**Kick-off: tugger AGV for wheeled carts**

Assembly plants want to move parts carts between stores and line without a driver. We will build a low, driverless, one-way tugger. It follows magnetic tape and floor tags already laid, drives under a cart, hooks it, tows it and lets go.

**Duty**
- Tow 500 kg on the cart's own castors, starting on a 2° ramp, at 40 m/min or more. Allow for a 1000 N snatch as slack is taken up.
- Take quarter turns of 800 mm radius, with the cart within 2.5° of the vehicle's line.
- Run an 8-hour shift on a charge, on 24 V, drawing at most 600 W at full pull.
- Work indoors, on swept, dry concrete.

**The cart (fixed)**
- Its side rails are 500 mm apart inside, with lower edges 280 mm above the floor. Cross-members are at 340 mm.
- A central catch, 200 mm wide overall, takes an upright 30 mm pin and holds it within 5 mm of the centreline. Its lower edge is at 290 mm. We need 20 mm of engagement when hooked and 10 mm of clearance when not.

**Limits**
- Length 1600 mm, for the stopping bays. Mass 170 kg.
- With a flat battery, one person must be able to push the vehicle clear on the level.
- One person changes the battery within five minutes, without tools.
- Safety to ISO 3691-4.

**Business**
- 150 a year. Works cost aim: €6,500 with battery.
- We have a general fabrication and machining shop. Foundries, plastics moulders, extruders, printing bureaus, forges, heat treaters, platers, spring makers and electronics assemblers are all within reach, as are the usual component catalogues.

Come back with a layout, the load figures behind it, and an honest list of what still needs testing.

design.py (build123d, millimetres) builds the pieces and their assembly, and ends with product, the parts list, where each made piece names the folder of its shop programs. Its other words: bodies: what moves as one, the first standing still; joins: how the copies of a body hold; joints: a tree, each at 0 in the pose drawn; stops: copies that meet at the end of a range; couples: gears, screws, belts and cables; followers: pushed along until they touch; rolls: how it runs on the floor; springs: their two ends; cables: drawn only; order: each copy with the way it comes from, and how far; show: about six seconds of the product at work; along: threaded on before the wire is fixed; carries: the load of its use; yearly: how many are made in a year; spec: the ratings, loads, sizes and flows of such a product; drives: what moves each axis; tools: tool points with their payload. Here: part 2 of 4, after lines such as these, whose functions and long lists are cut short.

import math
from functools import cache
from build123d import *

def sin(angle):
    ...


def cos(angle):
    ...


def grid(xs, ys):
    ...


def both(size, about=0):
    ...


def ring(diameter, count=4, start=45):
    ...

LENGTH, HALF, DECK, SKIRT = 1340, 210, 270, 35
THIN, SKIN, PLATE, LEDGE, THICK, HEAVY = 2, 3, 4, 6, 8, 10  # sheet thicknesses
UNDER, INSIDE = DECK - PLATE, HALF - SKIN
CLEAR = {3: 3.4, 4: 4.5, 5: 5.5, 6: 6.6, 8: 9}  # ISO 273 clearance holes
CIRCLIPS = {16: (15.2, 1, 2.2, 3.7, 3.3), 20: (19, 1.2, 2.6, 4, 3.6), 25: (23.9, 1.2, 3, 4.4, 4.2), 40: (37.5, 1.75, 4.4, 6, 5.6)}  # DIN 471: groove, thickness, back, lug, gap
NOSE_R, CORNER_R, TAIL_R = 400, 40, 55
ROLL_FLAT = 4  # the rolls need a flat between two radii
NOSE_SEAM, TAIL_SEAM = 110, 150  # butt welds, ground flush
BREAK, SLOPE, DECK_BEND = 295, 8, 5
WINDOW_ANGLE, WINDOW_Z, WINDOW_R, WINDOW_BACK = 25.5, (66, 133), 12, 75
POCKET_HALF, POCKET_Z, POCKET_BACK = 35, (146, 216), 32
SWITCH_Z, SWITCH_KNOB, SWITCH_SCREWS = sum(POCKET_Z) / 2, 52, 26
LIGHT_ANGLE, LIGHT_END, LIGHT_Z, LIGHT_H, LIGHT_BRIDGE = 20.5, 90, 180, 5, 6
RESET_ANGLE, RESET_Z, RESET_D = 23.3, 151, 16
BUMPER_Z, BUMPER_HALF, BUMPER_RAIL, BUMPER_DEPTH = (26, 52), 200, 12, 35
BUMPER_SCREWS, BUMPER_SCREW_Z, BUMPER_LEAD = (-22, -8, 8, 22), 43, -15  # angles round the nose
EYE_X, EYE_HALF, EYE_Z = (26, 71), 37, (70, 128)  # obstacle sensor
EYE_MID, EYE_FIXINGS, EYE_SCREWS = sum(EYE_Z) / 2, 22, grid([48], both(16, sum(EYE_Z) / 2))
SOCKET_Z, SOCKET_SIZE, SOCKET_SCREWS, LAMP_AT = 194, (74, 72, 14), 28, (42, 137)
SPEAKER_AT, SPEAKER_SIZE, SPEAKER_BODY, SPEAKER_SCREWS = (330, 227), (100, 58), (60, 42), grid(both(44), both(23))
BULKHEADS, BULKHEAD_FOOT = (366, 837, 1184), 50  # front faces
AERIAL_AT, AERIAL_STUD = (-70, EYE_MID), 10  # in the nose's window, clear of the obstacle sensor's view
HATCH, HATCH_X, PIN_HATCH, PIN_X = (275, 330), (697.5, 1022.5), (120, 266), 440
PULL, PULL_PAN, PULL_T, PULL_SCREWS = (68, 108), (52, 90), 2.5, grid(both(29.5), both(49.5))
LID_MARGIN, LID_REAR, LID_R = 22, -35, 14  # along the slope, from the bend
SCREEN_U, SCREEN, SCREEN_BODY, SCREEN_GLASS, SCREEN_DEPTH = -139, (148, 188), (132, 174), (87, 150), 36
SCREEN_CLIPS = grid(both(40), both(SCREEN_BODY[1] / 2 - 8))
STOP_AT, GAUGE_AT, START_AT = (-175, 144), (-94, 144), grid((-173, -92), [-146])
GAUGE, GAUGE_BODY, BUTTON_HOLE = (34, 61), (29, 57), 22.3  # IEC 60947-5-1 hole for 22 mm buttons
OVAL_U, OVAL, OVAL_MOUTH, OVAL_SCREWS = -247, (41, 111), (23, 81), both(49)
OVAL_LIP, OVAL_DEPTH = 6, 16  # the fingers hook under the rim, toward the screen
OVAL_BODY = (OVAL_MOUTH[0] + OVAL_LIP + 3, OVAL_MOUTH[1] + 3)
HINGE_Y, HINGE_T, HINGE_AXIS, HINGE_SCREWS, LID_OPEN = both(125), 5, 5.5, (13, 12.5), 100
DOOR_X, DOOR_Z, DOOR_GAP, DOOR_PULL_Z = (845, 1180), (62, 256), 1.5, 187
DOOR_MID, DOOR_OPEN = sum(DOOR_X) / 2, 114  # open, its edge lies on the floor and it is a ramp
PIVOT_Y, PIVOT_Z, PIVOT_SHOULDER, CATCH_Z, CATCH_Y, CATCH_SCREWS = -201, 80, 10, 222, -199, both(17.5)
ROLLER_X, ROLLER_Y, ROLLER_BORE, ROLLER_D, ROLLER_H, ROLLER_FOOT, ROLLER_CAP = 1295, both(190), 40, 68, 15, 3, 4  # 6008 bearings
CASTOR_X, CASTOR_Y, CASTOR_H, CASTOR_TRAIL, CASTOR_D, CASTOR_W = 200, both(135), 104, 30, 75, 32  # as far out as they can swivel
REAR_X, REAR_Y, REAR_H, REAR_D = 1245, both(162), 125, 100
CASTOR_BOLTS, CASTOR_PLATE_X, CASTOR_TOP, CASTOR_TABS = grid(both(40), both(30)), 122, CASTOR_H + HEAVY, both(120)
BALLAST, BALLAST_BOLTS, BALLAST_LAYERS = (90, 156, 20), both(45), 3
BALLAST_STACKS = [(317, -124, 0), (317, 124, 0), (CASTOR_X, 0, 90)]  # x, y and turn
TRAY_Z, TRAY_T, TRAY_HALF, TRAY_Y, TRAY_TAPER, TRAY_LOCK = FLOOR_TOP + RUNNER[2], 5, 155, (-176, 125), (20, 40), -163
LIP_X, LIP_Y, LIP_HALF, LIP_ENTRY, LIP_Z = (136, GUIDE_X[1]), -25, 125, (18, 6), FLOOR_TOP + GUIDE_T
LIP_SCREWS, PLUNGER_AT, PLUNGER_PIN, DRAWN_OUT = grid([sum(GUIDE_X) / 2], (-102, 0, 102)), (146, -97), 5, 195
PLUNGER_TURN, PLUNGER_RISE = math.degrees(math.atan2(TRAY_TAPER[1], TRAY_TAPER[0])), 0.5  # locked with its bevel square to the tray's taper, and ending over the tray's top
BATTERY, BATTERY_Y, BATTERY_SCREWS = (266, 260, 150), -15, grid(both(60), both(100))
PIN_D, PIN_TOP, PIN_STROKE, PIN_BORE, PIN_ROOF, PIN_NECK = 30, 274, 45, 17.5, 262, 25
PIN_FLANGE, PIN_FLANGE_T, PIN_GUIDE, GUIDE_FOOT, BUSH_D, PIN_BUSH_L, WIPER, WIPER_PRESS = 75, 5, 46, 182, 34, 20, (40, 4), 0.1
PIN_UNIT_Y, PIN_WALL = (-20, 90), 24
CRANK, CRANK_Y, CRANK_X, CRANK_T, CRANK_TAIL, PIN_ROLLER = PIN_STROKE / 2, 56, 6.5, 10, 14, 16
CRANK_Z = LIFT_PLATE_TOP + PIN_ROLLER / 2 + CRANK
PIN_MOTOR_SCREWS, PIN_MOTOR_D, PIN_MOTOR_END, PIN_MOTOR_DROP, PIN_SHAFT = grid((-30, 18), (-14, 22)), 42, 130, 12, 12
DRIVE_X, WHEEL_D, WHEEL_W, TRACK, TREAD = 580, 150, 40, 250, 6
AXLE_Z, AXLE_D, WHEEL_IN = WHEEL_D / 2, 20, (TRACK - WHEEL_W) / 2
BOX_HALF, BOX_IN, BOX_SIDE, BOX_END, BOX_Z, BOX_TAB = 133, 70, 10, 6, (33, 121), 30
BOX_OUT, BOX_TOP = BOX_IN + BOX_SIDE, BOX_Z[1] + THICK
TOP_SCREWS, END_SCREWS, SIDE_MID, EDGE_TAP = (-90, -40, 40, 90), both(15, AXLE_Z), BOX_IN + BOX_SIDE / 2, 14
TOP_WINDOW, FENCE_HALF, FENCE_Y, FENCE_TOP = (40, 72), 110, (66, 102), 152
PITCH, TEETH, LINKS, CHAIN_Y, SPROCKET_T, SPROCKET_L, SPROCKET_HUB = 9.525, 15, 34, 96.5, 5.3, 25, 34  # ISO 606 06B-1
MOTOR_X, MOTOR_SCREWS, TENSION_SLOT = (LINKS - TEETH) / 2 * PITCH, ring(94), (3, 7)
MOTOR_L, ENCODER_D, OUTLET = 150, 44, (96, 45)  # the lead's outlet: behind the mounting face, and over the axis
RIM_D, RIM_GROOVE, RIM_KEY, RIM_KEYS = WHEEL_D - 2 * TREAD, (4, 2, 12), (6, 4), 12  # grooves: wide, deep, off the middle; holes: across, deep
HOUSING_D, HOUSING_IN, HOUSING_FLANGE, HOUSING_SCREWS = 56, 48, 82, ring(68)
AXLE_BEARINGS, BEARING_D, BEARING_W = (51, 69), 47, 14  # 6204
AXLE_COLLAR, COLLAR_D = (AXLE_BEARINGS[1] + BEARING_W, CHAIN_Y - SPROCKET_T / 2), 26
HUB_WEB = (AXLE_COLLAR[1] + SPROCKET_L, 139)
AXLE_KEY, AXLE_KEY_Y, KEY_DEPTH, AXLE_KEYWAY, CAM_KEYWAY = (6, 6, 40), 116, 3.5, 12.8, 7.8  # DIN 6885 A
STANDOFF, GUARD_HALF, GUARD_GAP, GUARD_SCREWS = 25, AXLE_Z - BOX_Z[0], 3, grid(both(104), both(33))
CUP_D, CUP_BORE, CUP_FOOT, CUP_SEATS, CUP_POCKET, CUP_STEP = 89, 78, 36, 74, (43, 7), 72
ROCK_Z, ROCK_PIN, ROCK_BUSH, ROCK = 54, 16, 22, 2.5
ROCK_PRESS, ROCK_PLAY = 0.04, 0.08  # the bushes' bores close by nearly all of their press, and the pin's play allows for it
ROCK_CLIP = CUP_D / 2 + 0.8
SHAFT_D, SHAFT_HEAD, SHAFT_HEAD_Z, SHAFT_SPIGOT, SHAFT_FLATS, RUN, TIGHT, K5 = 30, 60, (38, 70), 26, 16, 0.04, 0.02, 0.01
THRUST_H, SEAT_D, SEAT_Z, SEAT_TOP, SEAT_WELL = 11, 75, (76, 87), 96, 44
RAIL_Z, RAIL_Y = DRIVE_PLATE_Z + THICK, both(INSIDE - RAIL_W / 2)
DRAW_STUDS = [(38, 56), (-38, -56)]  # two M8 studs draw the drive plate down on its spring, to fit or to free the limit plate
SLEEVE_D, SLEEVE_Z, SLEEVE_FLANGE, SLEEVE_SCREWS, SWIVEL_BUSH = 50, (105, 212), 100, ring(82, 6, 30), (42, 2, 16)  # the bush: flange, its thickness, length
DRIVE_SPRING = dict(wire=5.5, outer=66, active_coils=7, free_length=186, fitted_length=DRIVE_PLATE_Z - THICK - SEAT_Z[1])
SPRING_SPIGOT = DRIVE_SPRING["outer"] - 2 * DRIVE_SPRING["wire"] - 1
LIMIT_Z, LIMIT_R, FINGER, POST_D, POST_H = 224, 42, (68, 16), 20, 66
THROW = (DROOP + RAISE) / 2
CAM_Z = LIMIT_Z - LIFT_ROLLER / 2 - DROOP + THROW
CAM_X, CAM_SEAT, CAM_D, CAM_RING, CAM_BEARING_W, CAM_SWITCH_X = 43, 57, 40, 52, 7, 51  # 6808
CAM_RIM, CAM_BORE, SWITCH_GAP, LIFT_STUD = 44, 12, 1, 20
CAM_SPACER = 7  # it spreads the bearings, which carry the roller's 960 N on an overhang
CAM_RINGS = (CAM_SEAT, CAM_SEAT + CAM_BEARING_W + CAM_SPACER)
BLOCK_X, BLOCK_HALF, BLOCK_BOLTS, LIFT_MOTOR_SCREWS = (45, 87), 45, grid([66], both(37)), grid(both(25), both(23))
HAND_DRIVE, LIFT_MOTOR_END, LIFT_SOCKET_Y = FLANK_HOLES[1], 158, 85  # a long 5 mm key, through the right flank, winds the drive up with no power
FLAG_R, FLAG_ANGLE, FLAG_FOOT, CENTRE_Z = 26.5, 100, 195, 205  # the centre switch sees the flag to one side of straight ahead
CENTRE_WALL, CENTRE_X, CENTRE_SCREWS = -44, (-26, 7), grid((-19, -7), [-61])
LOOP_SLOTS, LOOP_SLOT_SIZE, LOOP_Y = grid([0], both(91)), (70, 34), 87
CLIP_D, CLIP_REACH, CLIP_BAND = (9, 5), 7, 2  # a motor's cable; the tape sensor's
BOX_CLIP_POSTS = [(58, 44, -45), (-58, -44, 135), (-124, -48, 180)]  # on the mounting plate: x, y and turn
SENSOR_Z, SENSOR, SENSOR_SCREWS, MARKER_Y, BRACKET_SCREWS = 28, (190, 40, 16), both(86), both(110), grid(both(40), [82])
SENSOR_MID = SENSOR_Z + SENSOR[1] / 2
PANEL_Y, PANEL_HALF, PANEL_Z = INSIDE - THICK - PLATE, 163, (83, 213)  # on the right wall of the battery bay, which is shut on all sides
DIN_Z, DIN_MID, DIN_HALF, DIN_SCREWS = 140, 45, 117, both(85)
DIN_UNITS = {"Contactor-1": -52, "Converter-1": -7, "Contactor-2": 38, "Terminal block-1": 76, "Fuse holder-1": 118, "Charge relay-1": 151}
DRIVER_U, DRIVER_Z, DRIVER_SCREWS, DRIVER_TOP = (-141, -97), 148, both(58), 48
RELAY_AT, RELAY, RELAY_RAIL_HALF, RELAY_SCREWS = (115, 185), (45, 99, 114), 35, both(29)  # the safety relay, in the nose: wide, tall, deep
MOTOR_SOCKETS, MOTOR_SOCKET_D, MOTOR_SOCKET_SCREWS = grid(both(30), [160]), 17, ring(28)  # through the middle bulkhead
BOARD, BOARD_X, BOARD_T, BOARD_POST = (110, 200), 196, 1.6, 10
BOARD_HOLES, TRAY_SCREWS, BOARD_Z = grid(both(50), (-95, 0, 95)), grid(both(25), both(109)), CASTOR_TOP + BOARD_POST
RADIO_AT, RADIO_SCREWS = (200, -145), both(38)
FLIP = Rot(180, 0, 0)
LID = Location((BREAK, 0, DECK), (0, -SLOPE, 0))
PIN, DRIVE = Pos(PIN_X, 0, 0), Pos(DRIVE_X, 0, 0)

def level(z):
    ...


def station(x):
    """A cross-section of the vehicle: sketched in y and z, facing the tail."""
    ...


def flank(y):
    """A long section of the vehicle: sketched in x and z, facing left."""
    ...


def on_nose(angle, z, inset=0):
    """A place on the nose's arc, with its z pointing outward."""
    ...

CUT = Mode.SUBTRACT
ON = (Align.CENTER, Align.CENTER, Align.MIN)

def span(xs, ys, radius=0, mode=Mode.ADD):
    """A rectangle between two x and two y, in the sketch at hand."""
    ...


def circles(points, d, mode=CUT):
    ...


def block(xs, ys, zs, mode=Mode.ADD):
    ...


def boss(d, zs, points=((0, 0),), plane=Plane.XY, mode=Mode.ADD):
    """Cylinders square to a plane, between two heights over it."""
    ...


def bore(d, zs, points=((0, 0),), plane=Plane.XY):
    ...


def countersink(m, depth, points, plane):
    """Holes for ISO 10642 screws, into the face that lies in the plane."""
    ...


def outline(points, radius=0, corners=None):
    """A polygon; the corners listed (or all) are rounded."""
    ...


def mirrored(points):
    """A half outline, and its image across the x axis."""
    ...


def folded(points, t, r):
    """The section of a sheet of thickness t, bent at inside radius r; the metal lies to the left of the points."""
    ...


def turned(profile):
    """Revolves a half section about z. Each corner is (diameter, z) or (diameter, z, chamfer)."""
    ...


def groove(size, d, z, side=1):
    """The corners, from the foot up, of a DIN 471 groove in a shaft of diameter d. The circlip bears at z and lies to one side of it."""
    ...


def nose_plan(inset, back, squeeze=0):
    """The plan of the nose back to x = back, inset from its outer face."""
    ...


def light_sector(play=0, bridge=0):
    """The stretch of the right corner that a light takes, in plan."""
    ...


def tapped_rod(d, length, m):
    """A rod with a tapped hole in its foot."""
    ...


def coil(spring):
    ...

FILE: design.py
def make_spring_seat():
    (foot, ledge), floor, hole = SEAT_Z, SHAFT_HEAD_Z[1] + THRUST_H, SHAFT_D + 0.2
    with BuildPart() as seat:
        turned([(hole, floor), (47.4, floor), (47.4, foot, 0.5), (SEAT_D, foot, 1), (SEAT_D, ledge), (SPRING_SPIGOT, ledge), (SPRING_SPIGOT, SEAT_TOP, 1.5),
                (SEAT_WELL, SEAT_TOP, 0.5), (SEAT_WELL, ledge), (hole, ledge, 0.5)])
    return seat.part


def make_drive_spring():
    return coil(DRIVE_SPRING)


def make_limit_plate():
    with BuildPart() as plate:
        with BuildSketch(level(LIMIT_Z)):
            Circle(LIMIT_R)
            span((-FINGER[0], 0), both(FINGER[1] / 2), 2)
            with BuildSketch(mode=Mode.PRIVATE) as key:
                Circle(SHAFT_SPIGOT / 2 + 0.1)
                Rectangle(SHAFT_D, SHAFT_FLATS + 0.2, mode=Mode.INTERSECT)
            add(key.sketch, mode=CUT)
        extrude(amount=THICK)
    return plate.part


def make_swivel_flag():
    """Straight ahead, its edge stands before the centre switch; the rolls need the flat at its other end."""
    with BuildPart() as flag:
        with BuildSketch(Plane.YZ):
            span((-FLAG_R - SKIN, -FLAG_R), (FLAG_FOOT, LIMIT_Z))
        revolve(axis=Axis((0, 0, 0), (0, 0, -1)), revolution_arc=FLAG_ANGLE)
        extrude(flag.faces().sort_by(Axis.Y)[-1], ROLL_FLAT + 1)
    return flag.part


def make_switch_bracket():
    with BuildPart() as bracket:
        with BuildSketch(station(CENTRE_X[0])):
            add(folded([(CENTRE_WALL - 23, RAIL_Z), (CENTRE_WALL, RAIL_Z), (CENTRE_WALL, CENTRE_Z + 8)], SKIN, SKIN))
        extrude(amount=CENTRE_X[1] - CENTRE_X[0])
        bore(CLEAR[4], (RAIL_Z, RAIL_Z + SKIN), CENTRE_SCREWS)
        bore(8, (0, SKIN), [(0, CENTRE_Z)], flank(CENTRE_WALL))  # M8 x 1
    return bracket.part


def make_stop_post():
    return tapped_rod(POST_D, POST_H, 8)


def make_cam_block():
    (front, back), face = BLOCK_X, Plane((0, 0, CAM_Z), x_dir=(0, 1, 0), z_dir=(1, 0, 0))
    with BuildPart() as housing:
        block(BLOCK_X, both(BLOCK_HALF), (RAIL_Z, 2 * CAM_Z - RAIL_Z))
        bore(CAM_RING - 3, BLOCK_X, plane=face)
        bore(CAM_RING, (CAM_SEAT, back), plane=face)
        with Locations(face.location * Pos(0, 0, back) * FLIP):
            Cone(CAM_RING / 2 + 0.5, CAM_RING / 2 - 0.5, 1, align=ON, mode=CUT)
        bore(CLEAR[5], BLOCK_X, LIFT_MOTOR_SCREWS, face)
        bore(8, (RAIL_Z, RAIL_Z + 16), BLOCK_BOLTS)
        bore(8, both(BLOCK_HALF), [(CAM_SWITCH_X, CAM_Z)], Plane.XZ)  # M8 x 1
    return housing.part


def make_cam_disc():
    """About its own axis; z counts from the swivel axis, and the roller stands on -x."""
    clip, end, seat = CAM_RINGS[1] + CAM_BEARING_W, BLOCK_X[1] - 3, CAM_D + K5
    with BuildPart() as cam:
        turned([(CAM_BORE, CAM_X), (CAM_RIM, CAM_X, 0.5), (CAM_RIM, CAM_SEAT), (seat, CAM_SEAT), *groove(CAM_D, seat, clip), (seat, end, 1), (CAM_BORE, end, 0.5)])
        block((0, CAM_KEYWAY), both(2), (CAM_X, end), CUT)  # DIN 6885 keyway
        bore(8, (CAM_X, CAM_X + LIFT_STUD + 4), [(-THROW, 0)])  # for a KR19 cam follower: reamed for its plain shank, then tapped
        bore(8, (5 - CAM_RIM / 2, -CAM_RIM), [(0, CAM_SWITCH_X)], Plane.XZ)  # the notch that the end switches see
    return cam.part


def make_cam_spacer():
    """One lies between the outer rings, and one between them and the motor's spigot."""
    d = CAM_RING - 0.1
    with BuildPart() as spacer:
        turned([(49.8, 0), (d, 0), (d, CAM_SPACER), (49.8, CAM_SPACER)])
    return spacer.part


def make_mounting_plate():
    with BuildPart() as plate:
        with BuildSketch(level(BOX_Z[1])):
            RectangleRounded(2 * (BOX_HALF + BOX_END), 2 * BOX_OUT + 14, 12)
            Circle(CUP_BORE / 2, mode=CUT)
            circles(DRAW_STUDS, 8)
            circles([post[:2] for post in BOX_CLIP_POSTS], 4)
            circles(grid(TOP_SCREWS, both(SIDE_MID)), CLEAR[5])
            with Locations(*grid([0], both(SIDE_MID))):
                Rectangle(BOX_TAB + 0.3, BOX_SIDE + 0.3, mode=CUT)
            with Locations(*grid(both(MOTOR_X), [0])):  # the motors' leads and cooling air
                RectangleRounded(*TOP_WINDOW, 10, mode=CUT)
        extrude(amount=THICK)
    return plate.part


def make_wheel_fence():
    """It keeps the slack of the swivel's cables off a tyre."""
    inner, outer = FENCE_Y
    with BuildPart() as fence:
        with BuildSketch(station(-FENCE_HALF)):
            add(folded([(inner, BOX_TOP), (outer, BOX_TOP), (outer, FENCE_TOP)], THIN, THIN))
        extrude(amount=2 * FENCE_HALF)
        bore(CLEAR[5], (BOX_TOP, BOX_TOP + THIN), grid(TOP_SCREWS, [SIDE_MID]))
    return fence.part


def make_cup():
    with BuildPart() as cup:
        turned([(CUP_SEATS, CUP_FOOT, 0.5), (CUP_D, CUP_FOOT, 0.5), (CUP_D, BOX_Z[1]), (CUP_BORE, BOX_Z[1]), (CUP_BORE, CUP_STEP), (CUP_SEATS, CUP_STEP)])
        with BuildSketch(level(CUP_FOOT)):  # flat seats for the bushes' flanges
            RectangleRounded(CUP_SEATS + 0.2, *CUP_POCKET)
        extrude(amount=CUP_STEP - CUP_FOOT + 1, mode=CUT)
        bore(ROCK_BUSH, both(CUP_D), [(0, ROCK_Z)], Plane.YZ)
    return cup.part


def make_rock_bush():
    flange, d, face, seat, end = 28, ROCK_BUSH + ROCK_PRESS, SHAFT_HEAD / 2 + 0.2, CUP_SEATS / 2 + 0.1, ROCK_CLIP - 0.1
    with BuildPart() as bush:
        turned([(ROCK_PIN, face, 0.5), (flange, face, 0.5), (flange, seat), (d, seat), (d, end, 0.5), (ROCK_PIN, end, 0.5)])
    return bush.part


def make_rock_pin():
    d = ROCK_PIN - ROCK_PLAY
    half = [*groove(ROCK_PIN, d, ROCK_CLIP), (d, ROCK_CLIP + 3, 0.5), (0, ROCK_CLIP + 3)]
    with BuildPart() as pin:
        turned([*[(p[0], -p[1], *p[2:]) for p in reversed(half)], *half])
    return pin.part


def make_box_side():
    foot, top = BOX_Z
    with BuildPart() as side:
        with BuildSketch(flank(BOX_OUT)):
            span(both(BOX_HALF), BOX_Z)
            span(both(BOX_TAB / 2), (top, top + THICK - 2))
            with Locations((0, AXLE_Z)):
                Circle(HOUSING_D / 2, mode=CUT)
                circles(HOUSING_SCREWS, 5)
                circles(GUARD_SCREWS, 4)
            circles([(-MOTOR_X, AXLE_Z)], ENCODER_D + TENSION_SLOT[0] + 1)  # the other motor's end
            with Locations((MOTOR_X, AXLE_Z)):  # slots that tension the chain
                SlotCenterToCenter(TENSION_SLOT[0], 38, mode=CUT)
                with Locations(*MOTOR_SCREWS):
                    SlotCenterToCenter(*TENSION_SLOT, mode=CUT)
        extrude(amount=BOX_SIDE)
        bore(5, (top - EDGE_TAP, top), grid(TOP_SCREWS, [SIDE_MID]))
        for x in (-BOX_HALF, BOX_HALF - EDGE_TAP):
            bore(5, (0, EDGE_TAP), grid([SIDE_MID], END_SCREWS), station(x))
    return side.part


def make_box_end():
    with BuildPart() as end:
        with BuildSketch(station(BOX_HALF)):
            span(both(BOX_OUT + 4), BOX_Z, 3)
            circles(BRACKET_SCREWS, 5)
        extrude(amount=BOX_END)
        countersink(5, BOX_END, grid(both(SIDE_MID), END_SCREWS), station(BOX_HALF + BOX_END))
    return end.part


def make_sensor_bar():
    with BuildPart() as bar:
        with BuildSketch(station(-BOX_HALF - BOX_END)):
            span(both(MARKER_Y[1] + 10), (BOX_Z[0], SENSOR_Z + SENSOR[1]), 4)
            span(both(52), (SENSOR_MID, BRACKET_SCREWS[0][1] + 10), 4)
            circles(BRACKET_SCREWS, CLEAR[5])
            circles(grid(SENSOR_SCREWS, [SENSOR_MID]), 4)
            circles(grid(MARKER_Y, both(7, SENSOR_MID)), 3)
        extrude(amount=-PLATE)
    return bar.part


# The pieces of a wheel line lie along z, which counts outward from the vehicle's middle.
def make_axle_housing():
    d, face, clip = HOUSING_D - 0.04, BOX_OUT + THICK, AXLE_COLLAR[0]
    with BuildPart() as housing:
        turned([(42, HOUSING_IN), (d, HOUSING_IN, 1), (d, BOX_OUT), (HOUSING_FLANGE, BOX_OUT), (HOUSING_FLANGE, face, 0.5), (BEARING_D, face, 0.5),
                (BEARING_D, clip + 1.85), (49.5, clip + 1.85), (49.5, clip), (BEARING_D, clip), (BEARING_D, AXLE_BEARINGS[0]), (42, AXLE_BEARINGS[0])])  # DIN 472
        countersink(5, THICK, HOUSING_SCREWS, level(face))
    return housing.part


def make_axle():
    clip, (inner, outer), hub, seat, slip = AXLE_BEARINGS[0], AXLE_COLLAR, HUB_WEB[1], AXLE_D + K5, AXLE_D - 0.02
    with BuildPart() as axle:
        turned([(0, clip - 3.5), (seat, clip - 3.5, 0.5), *groove(AXLE_D, seat, clip, -1), (seat, inner), (COLLAR_D, inner), (COLLAR_D, outer),
                (slip, outer), *groove(AXLE_D, slip, hub), (slip, hub + 3.5, 0.5), (0, hub + 3.5)])
        with BuildSketch(Plane.YZ.offset(AXLE_D / 2 - KEY_DEPTH)):
            with Locations((0, AXLE_KEY_Y)):
                SlotOverall(AXLE_KEY[2], AXLE_KEY[0], rotation=90)
        extrude(amount=AXLE_KEY[1], mode=CUT)
    return axle.part


def make_chain_guard():
    """Half of the pan over a chain. The wheel closes the gap between the halves, and each slides out from behind it."""
    rim, face, bend, wheel = BOX_OUT + 5, BOX_OUT + STANDOFF, THIN, WHEEL_D / 2 + GUARD_GAP
    with BuildPart() as guard:
        with BuildSketch(Plane.YZ):
            add(folded([(-GUARD_HALF, rim), (-GUARD_HALF, face), (GUARD_HALF, face), (GUARD_HALF, rim)], THIN, bend))
        extrude(amount=BOX_HALF - bend - 1, both=True)
        with BuildSketch(Plane.XZ):
            add(folded([(-BOX_HALF, rim), (-BOX_HALF, face), (BOX_HALF, face), (BOX_HALF, rim)], THIN, bend))
        extrude(amount=GUARD_HALF - bend - 1, both=True)
        block(both(70), both(wheel), (face - bend - 1, face + THIN), CUT)
        with BuildSketch(level(face)):
            Circle(wheel)
            span(both(wheel), both(GUARD_HALF - bend - 1), mode=Mode.INTERSECT)
            circles(GUARD_SCREWS, CLEAR[4], Mode.ADD)
        extrude(amount=THIN, mode=CUT)
        split(bisect_by=station(0.5))
    return guard.part


def make_bearing_spacer():
    foot, top = AXLE_BEARINGS[0] + BEARING_W, AXLE_BEARINGS[1]
    with BuildPart() as spacer:
        turned([(AXLE_D + 0.2, foot), (COLLAR_D, foot), (COLLAR_D, top), (AXLE_D + 0.2, top)])
    return spacer.part


def rim_line():
    """The corners of the hub's rim, from its inner edge outward: two grooves hold the tread against side loads."""
    wide, deep, off = RIM_GROOVE
    grooves = [p for z in both(off, TRACK / 2) for p in ((RIM_D, z - wide / 2), (RIM_D - 2 * deep, z - wide / 2), (RIM_D - 2 * deep, z + wide / 2), (RIM_D, z + wide / 2))]
    return [(RIM_D, WHEEL_IN), *grooves, (RIM_D, WHEEL_IN + WHEEL_W)]


def rim_keys(mode):
    """Radial holes in the rim, which the tread fills; they pass 40 N m at 1.7 MPa of shear, even with no bond."""
    d, deep = RIM_KEY
    with Locations(*[Location((0, 0, TRACK / 2), (0, 0, 360 * k / RIM_KEYS)) * Location((RIM_D / 2 - deep, 0, 0), (0, 90, 0)) for k in range(RIM_KEYS)]):
        Cylinder(d / 2, deep + 1, align=ON, mode=mode)


def make_wheel_hub():
    well, dish, out = 2 * GUARD_HALF, 112, WHEEL_IN + WHEEL_W  # the well round the sprocket's hub stays within the guard
    with BuildPart() as hub:
        turned([(AXLE_D, HUB_WEB[0], 0.5), (well, HUB_WEB[0]), (well, WHEEL_IN, 1), *rim_line(), (dish, out, 1), (dish, HUB_WEB[1]), (AXLE_D, HUB_WEB[1])])
        rim_keys(CUT)
        block((0, AXLE_KEYWAY), both(AXLE_KEY[0] / 2), HUB_WEB, CUT)
    return hub.part


def make_tread():
    with BuildPart() as tread:
        turned([(WHEEL_D - 0.6, WHEEL_IN, 2), (WHEEL_D, TRACK / 2), (WHEEL_D - 0.6, WHEEL_IN + WHEEL_W, 2), *rim_line()[::-1]])  # crowned for draft
        rim_keys(Mode.ADD)
    return tread.part


# ---------------------------------------------------------------- bought: fasteners and bearings, inside
def hexagon(across, zs, plane=Plane.XY, mode=Mode.ADD):
    with BuildSketch() as face:
        RegularPolygon(across / 2, 6, major_radius=False)
    extrude(plane.offset(min(zs)) * face.sketch, abs(zs[1] - zs[0]), mode=mode)


@cache
def make_screw(name):
    """ISO 4762, ISO 10642, ISO 7380, ISO 4017 and ISO 4026 screws, by their names."""
    kind, size = name.split()
    m, length = map(int, size[1:].split("x"))
    shank = [(0, -length), (m, -length, 0.1 * m)]
    key, small_key = {3: (2.5, 2), 4: (3, 2.5), 5: (4, 3), 6: (5, 4), 8: (6, 5)}[m]
    with BuildPart() as screw:
        if kind == "ISO4762":
            head = {3: 5.5, 4: 7, 5: 8.5, 6: 10, 8: 13}[m]
            turned([*shank, (m, 0), (head, 0), (head, m, 0.1 * m), (0, m)])
            hexagon(key, (0.45 * m, m), mode=CUT)
        elif kind == "ISO10642":
            turned([*shank, (m, -0.62 * m), (2.24 * m, 0), (0, 0)])
            hexagon(small_key, (-0.44 * m, 0), mode=CUT)
        elif kind == "ISO7380":
            head = {3: 5.7, 4: 7.6, 5: 9.5, 6: 10.5}[m]
            turned([*shank, (m, 0), (head, 0), (head, 0.08 * m), (0.8 * head, 0.33 * m), (0.48 * head, 0.55 * m), (0, 0.55 * m)])
            hexagon(small_key, (0.15 * m, m), mode=CUT)
        elif kind == "ISO4017":
            turned([*shank, (m, 0), (0, 0)])
            across, tall = {6: (10, 4), 8: (13, 5.3)}[m]
            hexagon(across, (0, tall))
        else:
            turned([*shank, (m, 0), (0, 0)])
            hexagon(m / 2, (-0.45 * m, 0), mode=CUT)
    return screw.part


@cache
def make_ring(inner, outer, height):
    """A washer, a plain bush or a ring nut, standing on z = 0."""
    with BuildPart() as piece:
        turned([(inner, 0), (outer, 0), (outer, height), (inner, height)])
    return piece.part


@cache
def make_nut(m, across, height):
    with BuildPart() as nut:
        hexagon(across, (0, height))
        bore(m, (0, height))
    return nut.part


def make_shoulder_screw(d, shoulder, m, thread, head, tall):  # ISO 7379
    with BuildPart() as screw:
        turned([(0, -shoulder - thread), (m, -shoulder - thread, 0.5), (m, -shoulder), (d - 0.03, -shoulder), (d - 0.03, 0), (head, 0), (head, tall, 0.5), (0, tall)])
        hexagon(d / 2, (tall / 2, tall), mode=CUT)
    return screw.part


def make_standoff(length, tapped):
    """M4, with a stud at its foot and a tapped hole in its head."""
    with BuildPart() as standoff:
        hexagon(7, (0, length))
        boss(4, (-8, 0))
        bore(4, (length - tapped, length))
    return standoff.part


def make_cable_clip(d):  # DIN 3016, rubber lined
    """The screw is at the origin, and the cable runs along x."""
    with BuildPart() as clip:
        with BuildSketch(Plane.YZ):
            span((-6, d / 2 + CLIP_REACH), (0, CLIP_BAND))
            circles([(d / 2 + CLIP_REACH, d / 2 + CLIP_BAND)], d + 2 * CLIP_BAND, Mode.ADD)
            circles([(d / 2 + CLIP_REACH, d / 2 + CLIP_BAND)], d)
        extrude(amount=6, both=True)
        bore(CLEAR[4], (0, CLIP_BAND))
    return clip.part


def make_star_knob():  # DIN 6336
    with BuildPart() as knob:
        turned([(0, -20), (6, -20, 0.6), (6, 0), (14, 0), (14, 10), (32, 10, 1.5), (32, 21, 2), (0, 21)])
        bore(9, (9, 22), ring(36, 7))
    return knob.part


def make_stop_plunger():
    with BuildPart() as plunger:
        boss(10, (0, 17))
        hexagon(12, (17, 22))
        bore(PLUNGER_PIN + 0.05, (0, 22))
    return plunger.part


def make_stop_plunger_pin():
    """Bevelled toward the taper of the tray's nose, which lifts it."""
    with BuildPart() as pin:
        turned([(0, -5.5), (PLUNGER_PIN, -5.5), (PLUNGER_PIN, 22), (13, 22), (13, 30), (20, 32), (20, 38, 1.5), (0, 38)])
        with BuildSketch(Plane.YZ):
            add(outline([(2, -5.5), (-3, -5.5), (-3, -0.5)]))
        extrude(amount=PLUNGER_PIN, both=True, mode=CUT)
    return pin.part


def make_key(width, height, length):  # DIN 6885 A, along z, standing on x = 0
    with BuildPart() as key:
        with BuildSketch(Plane.YZ):
            SlotOverall(length, width, rotation=90)
        extrude(amount=height)
    return key.part


def make_shaft_circlip(size):  # DIN 471
    floor, t, back, lug, gap = CIRCLIPS[size]
    with BuildPart() as clip:
        with BuildSketch():
            circles([(0, 0.2 * back)], floor + 1.6 * back, Mode.ADD)
            span(both(gap / 2 + lug), (-floor, -0.3 * floor))
            Circle(floor / 2 + lug, mode=Mode.INTERSECT)
            Circle(floor / 2, mode=CUT)
            span(both(gap / 2), (-floor, 0), mode=CUT)
            across = (gap + lug) / 2
            circles(grid(both(across), [-math.sqrt((floor / 2 + lug / 2) ** 2 - across**2)]), 0.45 * lug)
        extrude(amount=t)
    return clip.part


def make_bore_circlip():  # DIN 472
    with BuildPart() as clip:
        with BuildSketch():
            Circle(24.75)
            circles([(0, -0.9)], 42.5)
            span(both(9), (-23, -17.5), 1)
            span(both(3.6), (-30, 0), mode=CUT)
            circles(grid(both(6.2), [-20]), 2.5)
        extrude(amount=1.75)
    return clip.part


BEARINGS = {"6008": (ROLLER_BORE, 49.3, 59, ROLLER_D, ROLLER_H), "6204": (AXLE_D, 28.6, 40, BEARING_D, BEARING_W), "6808": (CAM_D, 43.7, 48.5, CAM_RING, CAM_BEARING_W)}


def make_inner_ring(bearing):
    d, shoulder, _, _, width = BEARINGS[bearing]
    with BuildPart() as inner:
        turned([(d, 0, 0.3), (shoulder, 0), (shoulder, width), (d, width, 0.3)])
    return inner.part


def make_outer_ring(bearing):
    """A ball bearing's outer ring, with its two shields."""
    _, shoulder, lip, d, width = BEARINGS[bearing]
    with BuildPart() as outer:
        turned([(shoulder + 0.1, 0.6), (lip, 0.6), (lip, 0), (d, 0, d / 70), (d, width, d / 70), (lip, width), (lip, width - 0.6), (shoulder + 0.1, width - 0.6)])
    return outer.part


def make_thrust_lower_race():
    """The shaft washer of a 51106, with the balls in their cage."""
    middle = THRUST_H / 2
    with BuildPart() as race:
        turned([(SHAFT_D, 0, 0.4), (47, 0, 0.4), (47, 3.7), (SHAFT_D, 3.7)])
        turned([(31.2, middle - 1), (45.8, middle - 1), (45.8, middle + 1), (31.2, middle + 1)])
        with Locations((0, 0, middle)), PolarLocations(19.25, 17):
            Sphere(3.175)
    return race.part


def make_thrust_upper_race():
    with BuildPart() as race:
        turned([(32, THRUST_H - 3.7), (47, THRUST_H - 3.7), (47, THRUST_H, 0.4), (32, THRUST_H, 0.4)])
        with Locations((0, 0, THRUST_H / 2)):
            Torus(19.25, 3.2, mode=CUT)
    return race.part


def make_flanged_bush():
    flange, t, length = SWIVEL_BUSH
    with BuildPart() as bush:
        turned([(SHAFT_D, t - length, 0.4), (BUSH_D, t - length, 0.6), (BUSH_D, 0), (flange, 0), (flange, t), (SHAFT_D, t, 1.5)])
    return bush.part


def make_follower_stud(d, m, length):
    """A cam follower's stud: the thread points to -z, the roller stands above z = 0."""
    with BuildPart() as stud:
        turned([(0, -length), (m, -length, 0.5), (m, 0), (0.75 * d, 0), (0.75 * d, 1.5), (m, 1.5), (m, 10.5), (0.75 * d, 10.5), (0.75 * d, 11.6), (0, 11.6)])
        hexagon(m / 2, (8, 12), mode=CUT)
    return stud.part


def make_follower_roller(d, m):
    with BuildPart() as roller:
        wide = 0.75 * d + 0.2
        turned([(wide, 0.6), (d, 0.6, 0.3), (d, 11.6, 0.3), (wide, 11.6), (wide, 10.45), (m + 0.05, 10.45), (m + 0.05, 1.55), (wide, 1.55)])
    return roller.part


def make_grommet(hole, inside, panel):
    """The quick-fit kind: its small lip is pushed through the panel."""
    with BuildPart() as grommet:
        turned([(inside, -2.5, 1), (hole + 7, -2.5, 1), (hole + 7, 0), (hole, 0), (hole, panel), (hole + 3, panel), (hole + 3, panel + 2.5, 1), (inside, panel + 2.5, 1)])
    return grommet.part


def make_wiper_case():
    d, tall = WIPER
    with BuildPart() as case:
        turned([(PIN_D + 3, 0), (d + WIPER_PRESS, 0, 0.4), (d + WIPER_PRESS, tall), (d - 2, tall), (d - 2, 1), (PIN_D + 3, 1)])
    return case.part


def make_wiper():
    """It is bonded in its steel case, and its lip is drawn 0.4 into the pin."""
    d, tall = WIPER
    with BuildPart() as wiper:
        turned([(PIN_D + 3, 1), (d - 2, 1), (d - 2, tall), (PIN_D - 0.8, tall), (PIN_D - 0.8, tall - 0.6), (PIN_D + 3, 2)])
    return wiper.part


def make_edge_trim():
    """A rubber channel round a slot that the swivel's cables pass."""
    long, wide = LOOP_SLOT_SIZE
    with BuildPart() as trim:
        for grown, z, tall in ((0, 0, THICK), (1.5, -2, 2), (3, THICK, 2)):
            with BuildSketch(level(z)):
                RectangleRounded(long + 2 * grown, wide + 2 * grown, 12 + grown)
                RectangleRounded(long - 8, wide - 8, 8, mode=CUT)
            extrude(amount=tall)
    return trim.part


# ---------------------------------------------------------------- bought: wheels, chain and motors
def make_castor_plate():
    with BuildPart() as plate:
        with BuildSketch():
            RectangleRounded(100, 85, 7.5)
            circles(CASTOR_BOLTS, CLEAR[8])
        extrude(amount=-3)
        turned([(0, -3), (46, -3), (59, -7.5), (12, -7.5), (12, -15.7), (18, -15.7), (12, -18.7), (0, -18.7)])  # upper race and king pin
    return plate.part


def axle_bolt(centre, inner):
    plane = Plane(centre, x_dir=(1, 0, 0), z_dir=(0, 1, 0))
    boss(10, both(inner + 2.5), plane=plane)
    for side in (-1, 1):
        hexagon(16, (side * (inner + 2.5), side * (inner + 8.5)), plane)


def make_castor_fork():
    top, axle = -13, CASTOR_D / 2 - CASTOR_H
    with BuildPart() as fork:
        with BuildSketch(Plane.YZ):
            add(folded([(24.5, -CASTOR_H), (24.5, top), (-24.5, top), (-24.5, -CASTOR_H)], 2.5, 3.75))
        extrude(amount=CASTOR_D, both=True)
        with BuildSketch(Plane.XZ):
            add(outline([(-32, top), (-32, top - 10), (CASTOR_TRAIL - 4, axle - 15), (CASTOR_TRAIL + 18, axle - 7), (32, top - 10), (32, top)], 8, (2, 3)))
        extrude(amount=CASTOR_D, both=True, mode=Mode.INTERSECT)
        turned([(0, top), (64, top), (59, top + 5.4), (0, top + 5.4)])  # lower race
        bore(12.2, (top - 3, 0))
        axle_bolt((CASTOR_TRAIL, 0, axle), 22)
    return fork.part


def make_fixed_bracket():
    axle = REAR_D / 2 - REAR_H
    with BuildPart() as bracket:
        with BuildSketch():
            RectangleRounded(100, 85, 8)
            circles(CASTOR_BOLTS, CLEAR[8])
        extrude(amount=-2.5)
        with BuildSketch(flank(24.5), flank(-22)):
            add(outline([(-28, -1), (-12, axle - 13), (12, axle - 13), (28, -1)], 9, (1, 2)))
        extrude(amount=2.5)
        axle_bolt((0, 0, axle), 22)
    return bracket.part


def make_castor_wheel(d):
    half = [(10.2, 21.8), (23, 21.8), (23, 7), (0.72 * d, 7), (0.72 * d, CASTOR_W / 2), (d, CASTOR_W / 2, 4)]
    with BuildPart() as wheel:
        turned([*half, *[(p[0], -p[1], *p[2:]) for p in reversed(half)]])
    return wheel.part


CHAIN_R, CHAIN_ROLLER = PITCH / 2 / sin(180 / TEETH), 6.35


def make_sprocket(d, key, key_top):
    """The teeth are centred on z = 0; a tooth gap lies on +x."""
    half, tip = SPROCKET_T / 2, 49.7
    with BuildPart() as sprocket:
        turned([(d, -half), (40, -half), (tip, 1.2 - half), (tip, half - 1.2), (40, half), (SPROCKET_HUB, half), (SPROCKET_HUB, SPROCKET_L - half, 0.5), (d, SPROCKET_L - half)])
        with BuildSketch(level(-half)):
            with PolarLocations(CHAIN_R, TEETH):
                Circle(CHAIN_ROLLER / 2 + 0.04)
                add(outline(mirrored([(-1.2, 2.9), (3, 4.9)])))
        extrude(amount=SPROCKET_T, mode=CUT)
        block((0, key_top), both(key / 2), (-half, SPROCKET_L), CUT)
        bore(5, (0, 18), [(0, SPROCKET_L / 2)], Plane.YZ)
    return sprocket.part


def chain_pins():
    """The pins in turn, from the top of the axle's sprocket toward the motor's."""
    run, pins = MOTOR_X / PITCH, []
    for k in range(LINKS):
        lap, s = divmod(k, LINKS / 2)
        turn = 90 - (s - run) * 360 / TEETH
        p = Vector(s * PITCH, CHAIN_R) if s <= run else Vector(MOTOR_X + CHAIN_R * cos(turn), CHAIN_R * sin(turn))
        pins.append(Vector(MOTOR_X, 0) - p if lap else p)
    return pins


def make_chain():
    pins = chain_pins()
    links = [Location((p + q) / 2, (0, 0, math.degrees(math.atan2(q.Y - p.Y, q.X - p.X)))) for p, q in zip(pins, pins[1:] + pins[:1])]
    with BuildPart() as chain:
        for places, offset, t in ((links[::2], 2.86, 1.4), (links[1::2], 4.32, 1.05)):
            with BuildSketch(level(offset), level(-offset - t)):
                with Locations(*places):
                    SlotCenterToCenter(PITCH, 8.2)
            extrude(amount=t)
        boss(CHAIN_ROLLER, both(2.86), [(p.X, p.Y) for p in pins])
        boss(3.28, both(6.75), [(p.X, p.Y) for p in pins])
    return chain.part


def make_wheel_motor():
    """Gearbox, brushless motor, spring brake and encoder, behind the mounting face at z = 0."""
    with BuildPart() as motor:
        with BuildSketch():
            RectangleRounded(80, 80, 6)
        extrude(amount=-42)
        turned([(0, -42), (76, -42), (76, -110, 2), (66, -110), (66, -112), (72, -112, 1), (72, -136, 1), (ENCODER_D, -136), (ENCODER_D, -MOTOR_L, 2), (0, -MOTOR_L)])
        block(both(7), (-36, -OUTLET[1] - 6), (-OUTLET[0] - 8, -OUTLET[0]))  # the hybrid lead leaves it along the axis
        boss(34, (0, 2))
        bore(15.1, (-20, 2))
        bore(19.2, (-20, -16.9))
        bore(6, (-12, 0), MOTOR_SCREWS)
    return motor.part


def make_keyed_shaft(d, zs, key, key_zs):
    with BuildPart() as shaft:
        turned([(0, zs[0]), (d + 4, zs[0]), (d + 4, zs[0] + 3), (d, zs[0] + 3), (d, zs[1], 0.5), (0, zs[1])])
        with Locations((d / 2 - 0.6 * key, 0, sum(key_zs) / 2)):
            add(make_key(key, key, key_zs[1] - key_zs[0]))
    return shaft.part

WORM_AXIS = (CAM_Z - HAND_DRIVE[1], DRIVE_X + BLOCK_X[1] - HAND_DRIVE[0])  # of the lift motor, in line with the hole in the flank
LIFT_SOCKET = (LIFT_SOCKET_Y, WORM_AXIS[0], WORM_AXIS[1] + 38)  # the mouths of the two M12 sockets
PIN_SOCKET = (-PIN_MOTOR_END - 12, PIN_MOTOR_DROP, -PIN_MOTOR_D / 2)


def make_lift_motor():
    with BuildPart() as motor:
        with BuildSketch():
            RectangleRounded(76, 62, 8)
        extrude(amount=WORM_AXIS[1] - 26)
        boss(51, (37, LIFT_MOTOR_END - 10), [WORM_AXIS], Plane.YZ)
        boss(24, (38, LIFT_MOTOR_END), [WORM_AXIS], Plane.YZ)
        with Locations(Plane.YZ.location * Pos(*WORM_AXIS, LIFT_MOTOR_END) * FLIP):  # a funnel leads the key into the shaft's end
            Cone(10, 3, 7, align=ON, mode=CUT)
        hexagon(5, (LIFT_MOTOR_END - 15, LIFT_MOTOR_END), Plane.YZ.shift_origin((0, *WORM_AXIS)), CUT)
        boss(12, (WORM_AXIS[1], LIFT_SOCKET[2]), [LIFT_SOCKET[:2]])
        boss(CAM_RING - 0.05, (0, 2))
        bore(12.1, (-20, 2))
        bore(16.2, (-20, -16.9))
        bore(5, (-12, 0), LIFT_MOTOR_SCREWS)
    return motor.part


def make_pin_motor():
    with BuildPart() as motor:
        with BuildSketch():
            span((-40, 28), (-24, 34), 4)
        extrude(amount=-PIN_MOTOR_D)
        boss(PIN_MOTOR_D - 0.2, (-PIN_MOTOR_END, -39), [PIN_SOCKET[1:]], Plane.YZ)
        boss(12, (PIN_SOCKET[0], -39), [PIN_SOCKET[1:]], Plane.YZ)
        boss(20, (0, 2))
        bore(PIN_SHAFT + 0.1, (-20, 2))
        bore(PIN_SHAFT + 4.2, (-20, -16.9))
        bore(4, (-8, 0), PIN_MOTOR_SCREWS)
    return motor.part


# ---------------------------------------------------------------- bought: fittings on the outside
def make_flush_pull():
    """A stainless pan with its folding grip laid in."""
    (wide, long), floor = PULL_PAN, -10
    with BuildPart() as pull:
        with BuildSketch():
            RectangleRounded(*PULL, 3)
        extrude(amount=PULL_T)
        chamfer(pull.edges().group_by(Axis.Z)[-1], 0.8)
        with BuildSketch():
            RectangleRounded(wide, long, 5)
        extrude(amount=floor - 1)
        with BuildSketch(level(floor)):
            RectangleRounded(wide - 2, long - 2, 4)
        extrude(amount=20, mode=CUT)
        with BuildSketch(level(-3)):
            RectangleRounded(wide - 6, long - 6, 4)
            span((-wide, wide / 2 - 12), both(long / 2 - 12), 3, CUT)
        extrude(amount=PULL_T + 2.5)
        block((1 - wide / 2, 12 - wide / 2), both(long / 2 - 13), (floor, PULL_T - 0.5))  # spring housing
        boss(4, both(long / 2 - 0.5), [(7 - wide / 2, -1)], Plane.XZ)
        countersink(3, PULL_T, PULL_SCREWS, level(PULL_T))
    return pull.part


def make_oval_pull():
    with BuildPart() as pull:
        with BuildSketch():
            SlotOverall(OVAL[1], OVAL[0], rotation=90)
        extrude(amount=3)
        fillet(pull.edges().group_by(Axis.Z)[-1], 1.5)
        for wall, depth, mode in ((0, OVAL_DEPTH, Mode.ADD), (1.5, OVAL_DEPTH - 1, CUT)):
            with BuildSketch():
                with Locations((OVAL_LIP / 2, 0)):
                    SlotOverall(OVAL_BODY[1] - 2 * wall, OVAL_BODY[0] - 2 * wall, rotation=90)
            extrude(amount=-depth, mode=mode)
        with BuildSketch():
            SlotOverall(OVAL_MOUTH[1], OVAL_MOUTH[0], rotation=90)
        extrude(amount=3, mode=CUT)
        countersink(3, 3, grid([0], OVAL_SCREWS), level(3))
    return pull.part


def hinge_leaf(side, knuckles):
    with BuildPart() as leaf:
        with BuildSketch():
            span((6 * side, 20 * side), both(20), 2)
        extrude(amount=HINGE_T)
        for a, b in knuckles:
            boss(10, (a, b), [(0, HINGE_AXIS)], Plane.XZ)
            block((0, 8.2 * side), (a, b), (0.5, HINGE_T))
        countersink(4, HINGE_T, grid([side * HINGE_SCREWS[0]], both(HINGE_SCREWS[1])), level(HINGE_T))
    return leaf.part


def make_hinge_fixed_leaf():
    with BuildPart() as leaf:
        add(hinge_leaf(1, [(-20, -8.1), (8.1, 20)]))
        block((0, 8), both(8), (0, HINGE_T), CUT)
        boss(4, both(9), [(0, HINGE_AXIS)], Plane.XZ)
    return leaf.part


def make_hinge_lid_leaf():
    with BuildPart() as leaf:
        add(hinge_leaf(-1, [(-8, 8)]))
        with Locations(Location((0, 0, HINGE_AXIS), (0, 45 - LID_OPEN, 0))):
            block((0, HINGE_AXIS / sin(45)), both(7), (0, 3))  # stop
        bore(4.05, both(9), [(0, HINGE_AXIS)], Plane.XZ)
    return leaf.part


def make_touchscreen():
    with BuildPart() as screen:
        with BuildSketch():
            RectangleRounded(*SCREEN, 3)
        extrude(amount=7)
        chamfer(screen.edges().group_by(Axis.Z)[-1], 1)
        block(both(SCREEN_GLASS[0] / 2), both(SCREEN_GLASS[1] / 2), (5.5, 7), CUT)
        block(both(SCREEN_BODY[0] / 2), both(SCREEN_BODY[1] / 2), (-SCREEN_DEPTH, 0))
        bore(4, (-SCREEN_DEPTH, 10 - SCREEN_DEPTH), SCREEN_CLIPS)
    return screen.part


def make_pane(size, t):
    with BuildPart() as pane:
        Box(*size, t, align=ON)
    return pane.part


def make_screen_clip():
    with BuildPart() as clip:
        block(both(7), (-6, 14), (-SCREEN_DEPTH - 2, -SCREEN_DEPTH))
        block(both(7), (11, 14), (-SCREEN_DEPTH, -PLATE))
        bore(CLEAR[4], (-SCREEN_DEPTH - 2, -SCREEN_DEPTH))
    return clip.part


GAUGE_GLASS = (18, 33)


def make_gauge():
    wide, long = GAUGE_BODY
    with BuildPart() as gauge:
        with BuildSketch():
            RectangleRounded(*GAUGE, 2)
        extrude(amount=3)
        block(both(GAUGE_GLASS[0] / 2), both(GAUGE_GLASS[1] / 2, 3), (2, 3), CUT)
        boss(6, (3, 4), [(0, -21)])
        block(both(wide / 2), both(long / 2), (-14, 0))
        for side in (-1, 1):  # snap arms
            block(both(wide), (side * (long / 2 - 1.2), side * (long / 2 - 3)), (-14, 0), CUT)
            with BuildSketch(Plane.YZ):
                add(outline([(side * long / 2, -PLATE), (side * (long / 2 + 0.7), -PLATE), (side * long / 2, -9)]))
            extrude(amount=6, both=True)
    return gauge.part


def make_button_barrel(collar, tall, well):
    """The body of a 22 mm button, with its stem between the contact blocks."""
    with BuildPart() as barrel:
        turned([(0, -46), (8, -46), (8, -18), (22, -18), (22, 0), (collar, 0), (collar, tall, 1.2), (well, tall), (well, 3), (0, 3)])
    return barrel.part


def make_contact_block():
    with BuildPart() as contacts:
        with BuildSketch(level(-12)):
            RectangleRounded(30, 30, 2)
        extrude(amount=-12)
        bore(22, (-18, -12))
        bore(8.4, (-24, -18))
        for x in both(9.6):
            block(both(5, x), both(19), (-46, -24))
        bore(6, (-46, -44), grid(both(9.6), both(14)))
    return contacts.part


def make_stop_head():
    with BuildPart() as head:
        turned([(0, 3), (18, 3), (18, 14), (36, 14, 1.5), (36, 24), (33, 27), (22, 29), (0, 29)])
        bore(1.6, (16, 26), ring(36.6, 24))
        with BuildSketch(level(29)):  # twist to release
            for a in (0, 120, 240):
                SlotArc(CenterArc((0, 0), 9.5, a, 80), 1.4)
        extrude(amount=-0.6, mode=CUT)
    return head.part


def make_start_cap():
    with BuildPart() as cap:
        turned([(0, 3), (22.5, 3), (22.5, 12, 0.8), (0, 12)])
    return cap.part


def make_legend_holder():
    with BuildPart() as holder:
        with BuildSketch():
            span((-33, 0), both(15), 1.5)
            Circle(15)
            Circle(BUTTON_HOLE / 2, mode=CUT)
        extrude(amount=1)
        block((-32, -17), both(14), (1, 4))
        block((-30, -19), both(11), (3.4, 4), CUT)
    return holder.part


def make_reset_button():
    with BuildPart() as button:
        turned([(0, -26), (14, -26), (14, -14), (RESET_D, -14), (RESET_D, 0), (21, 0), (21, 7, 1), (15, 7), (15, 6), (14, 6), (14, 10, 1.5), (0, 10)])
    return button.part


def make_main_switch():
    """The body lies behind z = 0."""
    with BuildPart() as switch:
        with BuildSketch():
            RectangleRounded(62, 62, 4)
            circles(grid(both(SWITCH_SCREWS), both(SWITCH_SCREWS)), CLEAR[4])
        extrude(amount=-6)
        boss(48, (-30, -6))
        boss(8, (-42, -30), grid([0], both(12)))  # M8 studs
        bore(10.1, (-12, 0))
        bore(16.2, (-12, -8.9))
    return switch.part


def make_main_switch_knob():
    with BuildPart() as knob:
        turned([(0, -12), (16, -12), (16, -9), (10, -9), (10, 0.1), (SWITCH_KNOB, 0.1), (SWITCH_KNOB, 15, 2), (0, 15)])
        with BuildSketch(level(15)):
            SlotOverall(SWITCH_KNOB - 5, 11, rotation=-20)
        extrude(amount=11)
        fillet(knob.edges().group_by(Axis.Z)[-1], 2)
    return knob.part


def make_light():
    """The right corner light, about its middle height: a lens on the face, and its back in the slot."""
    with BuildPart() as light:
        for outer, inner, tall, sector in ((-1, 0, LIGHT_H + 1.5, light_sector(-1)), (0, SKIN + 1, LIGHT_H - 0.4, light_sector(0.8, LIGHT_BRIDGE))):
            with BuildSketch():
                add(nose_plan(outer, NOSE_SEAM))
                add(nose_plan(inner, NOSE_SEAM), mode=CUT)
                add(sector, mode=Mode.INTERSECT)
            extrude(amount=tall / 2, both=True)
    return light.part


def bumper_sweep(section):
    """A section, given as (distance ahead of the nose, z), bent round the nose and cut to length."""
    with BuildPart() as strip:
        with BuildSketch(Plane(Location((NOSE_R, 0, 0), (0, 0, 145)) * Plane.XZ.location)):
            with Locations((NOSE_R, 0)):
                add(section)
        revolve(axis=Axis((NOSE_R, 0, 0), (0, 0, 1)), revolution_arc=70)
        block((-100, 200), both(BUMPER_HALF), (0, DECK), Mode.INTERSECT)
    return strip.part


def make_bumper_rail():
    with BuildPart() as rail:
        add(bumper_sweep(outline(grid([0], BUMPER_Z) + grid([BUMPER_RAIL], BUMPER_Z[::-1]), 1, (2, 3))))
        for angle in BUMPER_SCREWS:
            bore(5, (-1, 9), plane=on_nose(angle, BUMPER_SCREW_Z))
        boss(7, (-4, 2), plane=on_nose(BUMPER_LEAD, BUMPER_SCREW_Z))  # the lead's gland
    return rail.part


def make_bumper_edge():
    foot, top = BUMPER_Z
    return bumper_sweep(outline([(BUMPER_RAIL, foot + 0.5), (BUMPER_DEPTH, foot + 0.5), (BUMPER_DEPTH, top - 0.5), (BUMPER_RAIL, top - 0.5)], 9, (1, 2)))


def make_obstacle_sensor():
    front, back = EYE_X
    with BuildPart() as sensor:
        block(EYE_X, both(EYE_HALF), EYE_Z)
        chamfer(sensor.edges().filter_by(Axis.Z), 2)
        for ys, zs in [((-33, 33), (EYE_MID + 2, EYE_Z[1] - 4)), *[(both(15.5, y), (EYE_Z[0] + 4, EYE_MID - 2)) for y in both(17.5)]]:
            block((front, front + 0.8), ys, zs, CUT)  # windows
        for side in (-1, 1):
            bore(4, (side * EYE_HALF, side * (EYE_HALF - 8)), EYE_SCREWS, Plane.XZ)
    return sensor.part


def make_charging_socket():
    """Under a ribbed rubber cap."""
    wide, tall, proud = SOCKET_SIZE
    with BuildPart() as socket:
        with BuildSketch():
            RectangleRounded(wide, tall, 3)
        extrude(amount=proud)
        chamfer(socket.edges().group_by(Axis.Z)[-1], 1.5)
        with Locations((0, 0, proud)):
            with GridLocations(0, 6.5, 1, 9):
                Box(wide - 14, 3, 3, mode=CUT)
        boss(40, (-30, 0))
        bore(4, (0, 11), grid(both(SOCKET_SCREWS), both(SOCKET_SCREWS)))
    return socket.part


def make_speaker():
    with BuildPart() as speaker:
        with BuildSketch():
            RectangleRounded(*SPEAKER_SIZE, 2)
        extrude(amount=2.5)
        with BuildSketch():
            RectangleRounded(*SPEAKER_BODY, 3)
        extrude(amount=-14)
        block(both(38), both(24), (2, 2.5), CUT)
        countersink(3, 2.5, SPEAKER_SCREWS, level(2.5))
    return speaker.part


# ---------------------------------------------------------------- bought: electrics
def make_case(size, screws=(), hole=0):
    """A potted unit that stands on z = 0, with fixing holes through it."""
    with BuildPart() as case:
        with BuildSketch():
            RectangleRounded(*size[:2], 2)
            if screws:
                circles(screws, hole)
        extrude(amount=size[2])
        chamfer(case.faces().sort_by(Axis.Z)[-1].outer_wire().edges(), 0.8)
    return case.part


def make_radio():
    with BuildPart() as radio:
        add(make_case((88, 28, 2), grid(RADIO_SCREWS, [0]), CLEAR[4]))
        add(make_case((64, 28, 22)))
        boss(7, (22, 30), [(-22, 0)])  # socket of the aerial's lead
    return radio.part


def make_aerial():
    with BuildPart() as aerial:
        turned([(0, -12), (AERIAL_STUD, -12, 0.5), (AERIAL_STUD, 0), (30, 0), (28, 11, 3), (0, 11)])
    return aerial.part


def make_motor_driver():
    with BuildPart() as driver:
        add(make_case((40, 128, 3), grid([0], DRIVER_SCREWS), CLEAR[4]))
        block(both(20), both(DRIVER_TOP - 4), (3, 68))
        with Locations(*[(-18, 0, z) for z in range(10, 66, 8)]):
            Box(8, 110, 4, mode=CUT)  # cooling fins
        block((-13, 14), (DRIVER_TOP - 4, DRIVER_TOP), (20, 66))  # keyed plugs
    return driver.part


def make_din_rail(half, screws):  # EN 60715 TS35 x 7.5
    with BuildPart() as rail:
        with BuildSketch(Plane.YZ):
            add(folded([(-17.5, 6.5), (-13.5, 6.5), (-13.5, 0), (13.5, 0), (13.5, 6.5), (17.5, 6.5)], 1, 0.5))
        extrude(amount=half, both=True)
        bore(CLEAR[4], (0, 1), grid(screws, [0]))
    return rail.part


def make_din_unit(width, tall, deep, step=10):
    """A unit that clips on the rail, with its terminals on the shoulders of a stepped front."""
    with BuildPart() as unit:
        block(both(width / 2), both(tall / 2), (3, deep - step))
        block(both(width / 2), both(22.5), (8, deep))
        block(both(width), both(17.5), (6.5, 7.5), CUT)
        block(both(width), both(17), (0, 7), CUT)
        for y in both(20.5):  # the two sprung catches
            block(both(width), both(1.5, y), (0, 24), CUT)
            block(both(width), both(1.5, 0.78 * y), (7.5, 24), CUT)
        bore(5, (deep - step - 2, deep - step), grid(both(width / 4), both(tall / 2 - 9.5)))
    return unit.part


def make_battery():
    wide, long, tall = BATTERY
    with BuildPart() as battery:
        Box(wide, long, tall, align=ON)
        chamfer(battery.edges(), 3)
        block(both(55), (-long / 2 - 26, -long / 2), (105, 117))  # grip
        block(both(45), (-long / 2 - 17, -long / 2), (105, 117), CUT)
        bore(6, (0, 10), BATTERY_SCREWS)
    return battery.part


SWITCH_L = 35
CONNECTORS = {8: (10.5, 28, 8), 12: (16, 40, 8), MOTOR_SOCKET_D: (22, 45, 10)}  # by their thread: across, long, screwed on


def make_proximity_switch():
    """The face looks along -z; the other end takes an M8 plug."""
    with BuildPart() as switch:
        turned([(0, 0), (8, 0, 0.5), (8, SWITCH_L), (0, SWITCH_L)])
    return switch.part


def make_plug(m):
    """A keyed round plug with its ring nut, as it sits on a socket whose mouth is at z = 0."""
    d, long, on = CONNECTORS[m]
    with BuildPart() as plug:
        turned([(m, -on), (d, -on, 0.5), (d, 4), (d - 1, 4), (d - 1, long - on - 8), (0.7 * d, long - on), (0, long - on), (0, 0), (m, 0)])
    return plug.part


MOTOR_SOCKET_L = 20


def make_motor_socket():
    with BuildPart() as socket:
        add(make_case((27, 27, 3), MOTOR_SOCKET_SCREWS, CLEAR[3]))
        boss(MOTOR_SOCKET_D, (-PLATE - 1, MOTOR_SOCKET_L))
    return socket.part


def make_magnetic_catch():
    with BuildPart() as catch:
        add(make_case((14, 46, 3), grid([0], CATCH_SCREWS), CLEAR[3]))
        block((-INSIDE - CATCH_Y, 7), both(12), (0, 14))
    return catch.part


def make_lamp():
    with BuildPart() as lamp:
        turned([(0, -14), (4.6, -14), (5.1, -4), (5.1, 0), (7, 0), (7, 1.5, 0.5), (4.5, 1.5), (4.5, 3.5, 1.2), (0, 3.5)])
    return lamp.part


# ---------------------------------------------------------------- places
def at(place, points=((0, 0),), z=0, flip=False):
    """Places on a plane or frame, z over it; flipped, they look the other way."""
    place = place.location if isinstance(place, Plane) else place
    return [place * Pos(x, y, z) * (FLIP if flip else Location()) for x, y in points]


def frame(origin, x_dir, z_dir):
    return Plane(origin, x_dir=x_dir, z_dir=z_dir).location


UP, DOWN, LEFT, RIGHT, FRONT, BACK = (0, 0, 1), (0, 0, -1), (0, -1, 0), (0, 1, 0), (-1, 0, 0), (1, 0, 0)
OVER_LID, UNDER_LID = (-sin(SLOPE), 0, cos(SLOPE)), (sin(SLOPE), 0, -cos(SLOPE))
HOME, ABOUT, AXLE_LINE = Location(), Rot(0, 0, 180), Rot(-90, 0, 0)
HATCHES = [Pos(x, 0, DECK) for x in HATCH_X]
PULLS = [*HATCHES, frame((DOOR_MID, -HALF, DOOR_PULL_Z), DOWN, LEFT)]
HINGES, BUTTONS = at(LID, grid([LID_REAR], HINGE_Y)), at(LID, [STOP_AT, *START_AT])
DOOR_ENDS = (DOOR_X[0] + DOOR_GAP, DOOR_X[1] - DOOR_GAP)
CATCHES = at(station(BULKHEADS[1] + PLATE), [(CATCH_Y, CATCH_Z)]) + at(station(BULKHEADS[2]), [(CATCH_Y, CATCH_Z)], flip=True)
BEARING_PLACES = [Pos(ROLLER_X, y, DECK + ROLLER_FOOT + k * ROLLER_H) for y in ROLLER_Y for k in (0, 1)]
CASTORS, FIXED_CASTORS = at(level(CASTOR_H), grid([CASTOR_X], CASTOR_Y)), at(level(REAR_H), grid([REAR_X], REAR_Y))
CASTOR_AXLES = [(CASTOR_X + CASTOR_TRAIL, y, CASTOR_D / 2) for y in CASTOR_Y] + [(REAR_X, y, REAR_D / 2) for y in REAR_Y]
STACKS = [Location((x, y, CASTOR_H), (0, 0, turn)) for x, y, turn in BALLAST_STACKS]
BALLAST_HOLES = [p for stack in STACKS for p in at(stack, grid([0], BALLAST_BOLTS), -BALLAST_LAYERS * BALLAST[2], True)]
TRAY, BOARD_AT = Pos(DOOR_MID, 0, TRAY_Z), Pos(BOARD_X, 0, BOARD_Z)
LIPS = [Pos(DOOR_MID, LIP_Y, LIP_Z) * turn for turn in (ABOUT, HOME)]
PLUNGER_SEAT = Pos(DOOR_MID - PLUNGER_AT[0], LIP_Y + PLUNGER_AT[1], LIP_Z)
PLUNGER = PLUNGER_SEAT * Location((0, 0, PLUNGER_RISE), (0, 0, PLUNGER_TURN))
PANEL, RELAY_RAIL = frame((DOOR_MID, PANEL_Y, 0), BACK, LEFT), frame((BULKHEADS[0], *RELAY_AT), LEFT, FRONT)
ON_RAIL, DRIVERS = {name: PANEL * Pos(u, DIN_Z) for name, u in DIN_UNITS.items()}, at(PANEL, grid(DRIVER_U, [DRIVER_Z]))
WHEEL_SOCKETS, AERIAL = at(station(BULKHEADS[1]), MOTOR_SOCKETS, flip=True), at(station(WINDOW_BACK), [AERIAL_AT], flip=True)[0]
SWITCH = on_nose(0, SWITCH_Z, POCKET_BACK + PLATE).location
PIN_MOTOR, CRANK_AT = PIN * frame((PIN_WALL + PLATE, CRANK_Y, CRANK_Z), RIGHT, FRONT), PIN * frame((CRANK_X, CRANK_Y, CRANK_Z), DOWN, BACK)
PIN_FOLLOWER = CRANK_AT * Pos(CRANK, 0, 0) * FLIP
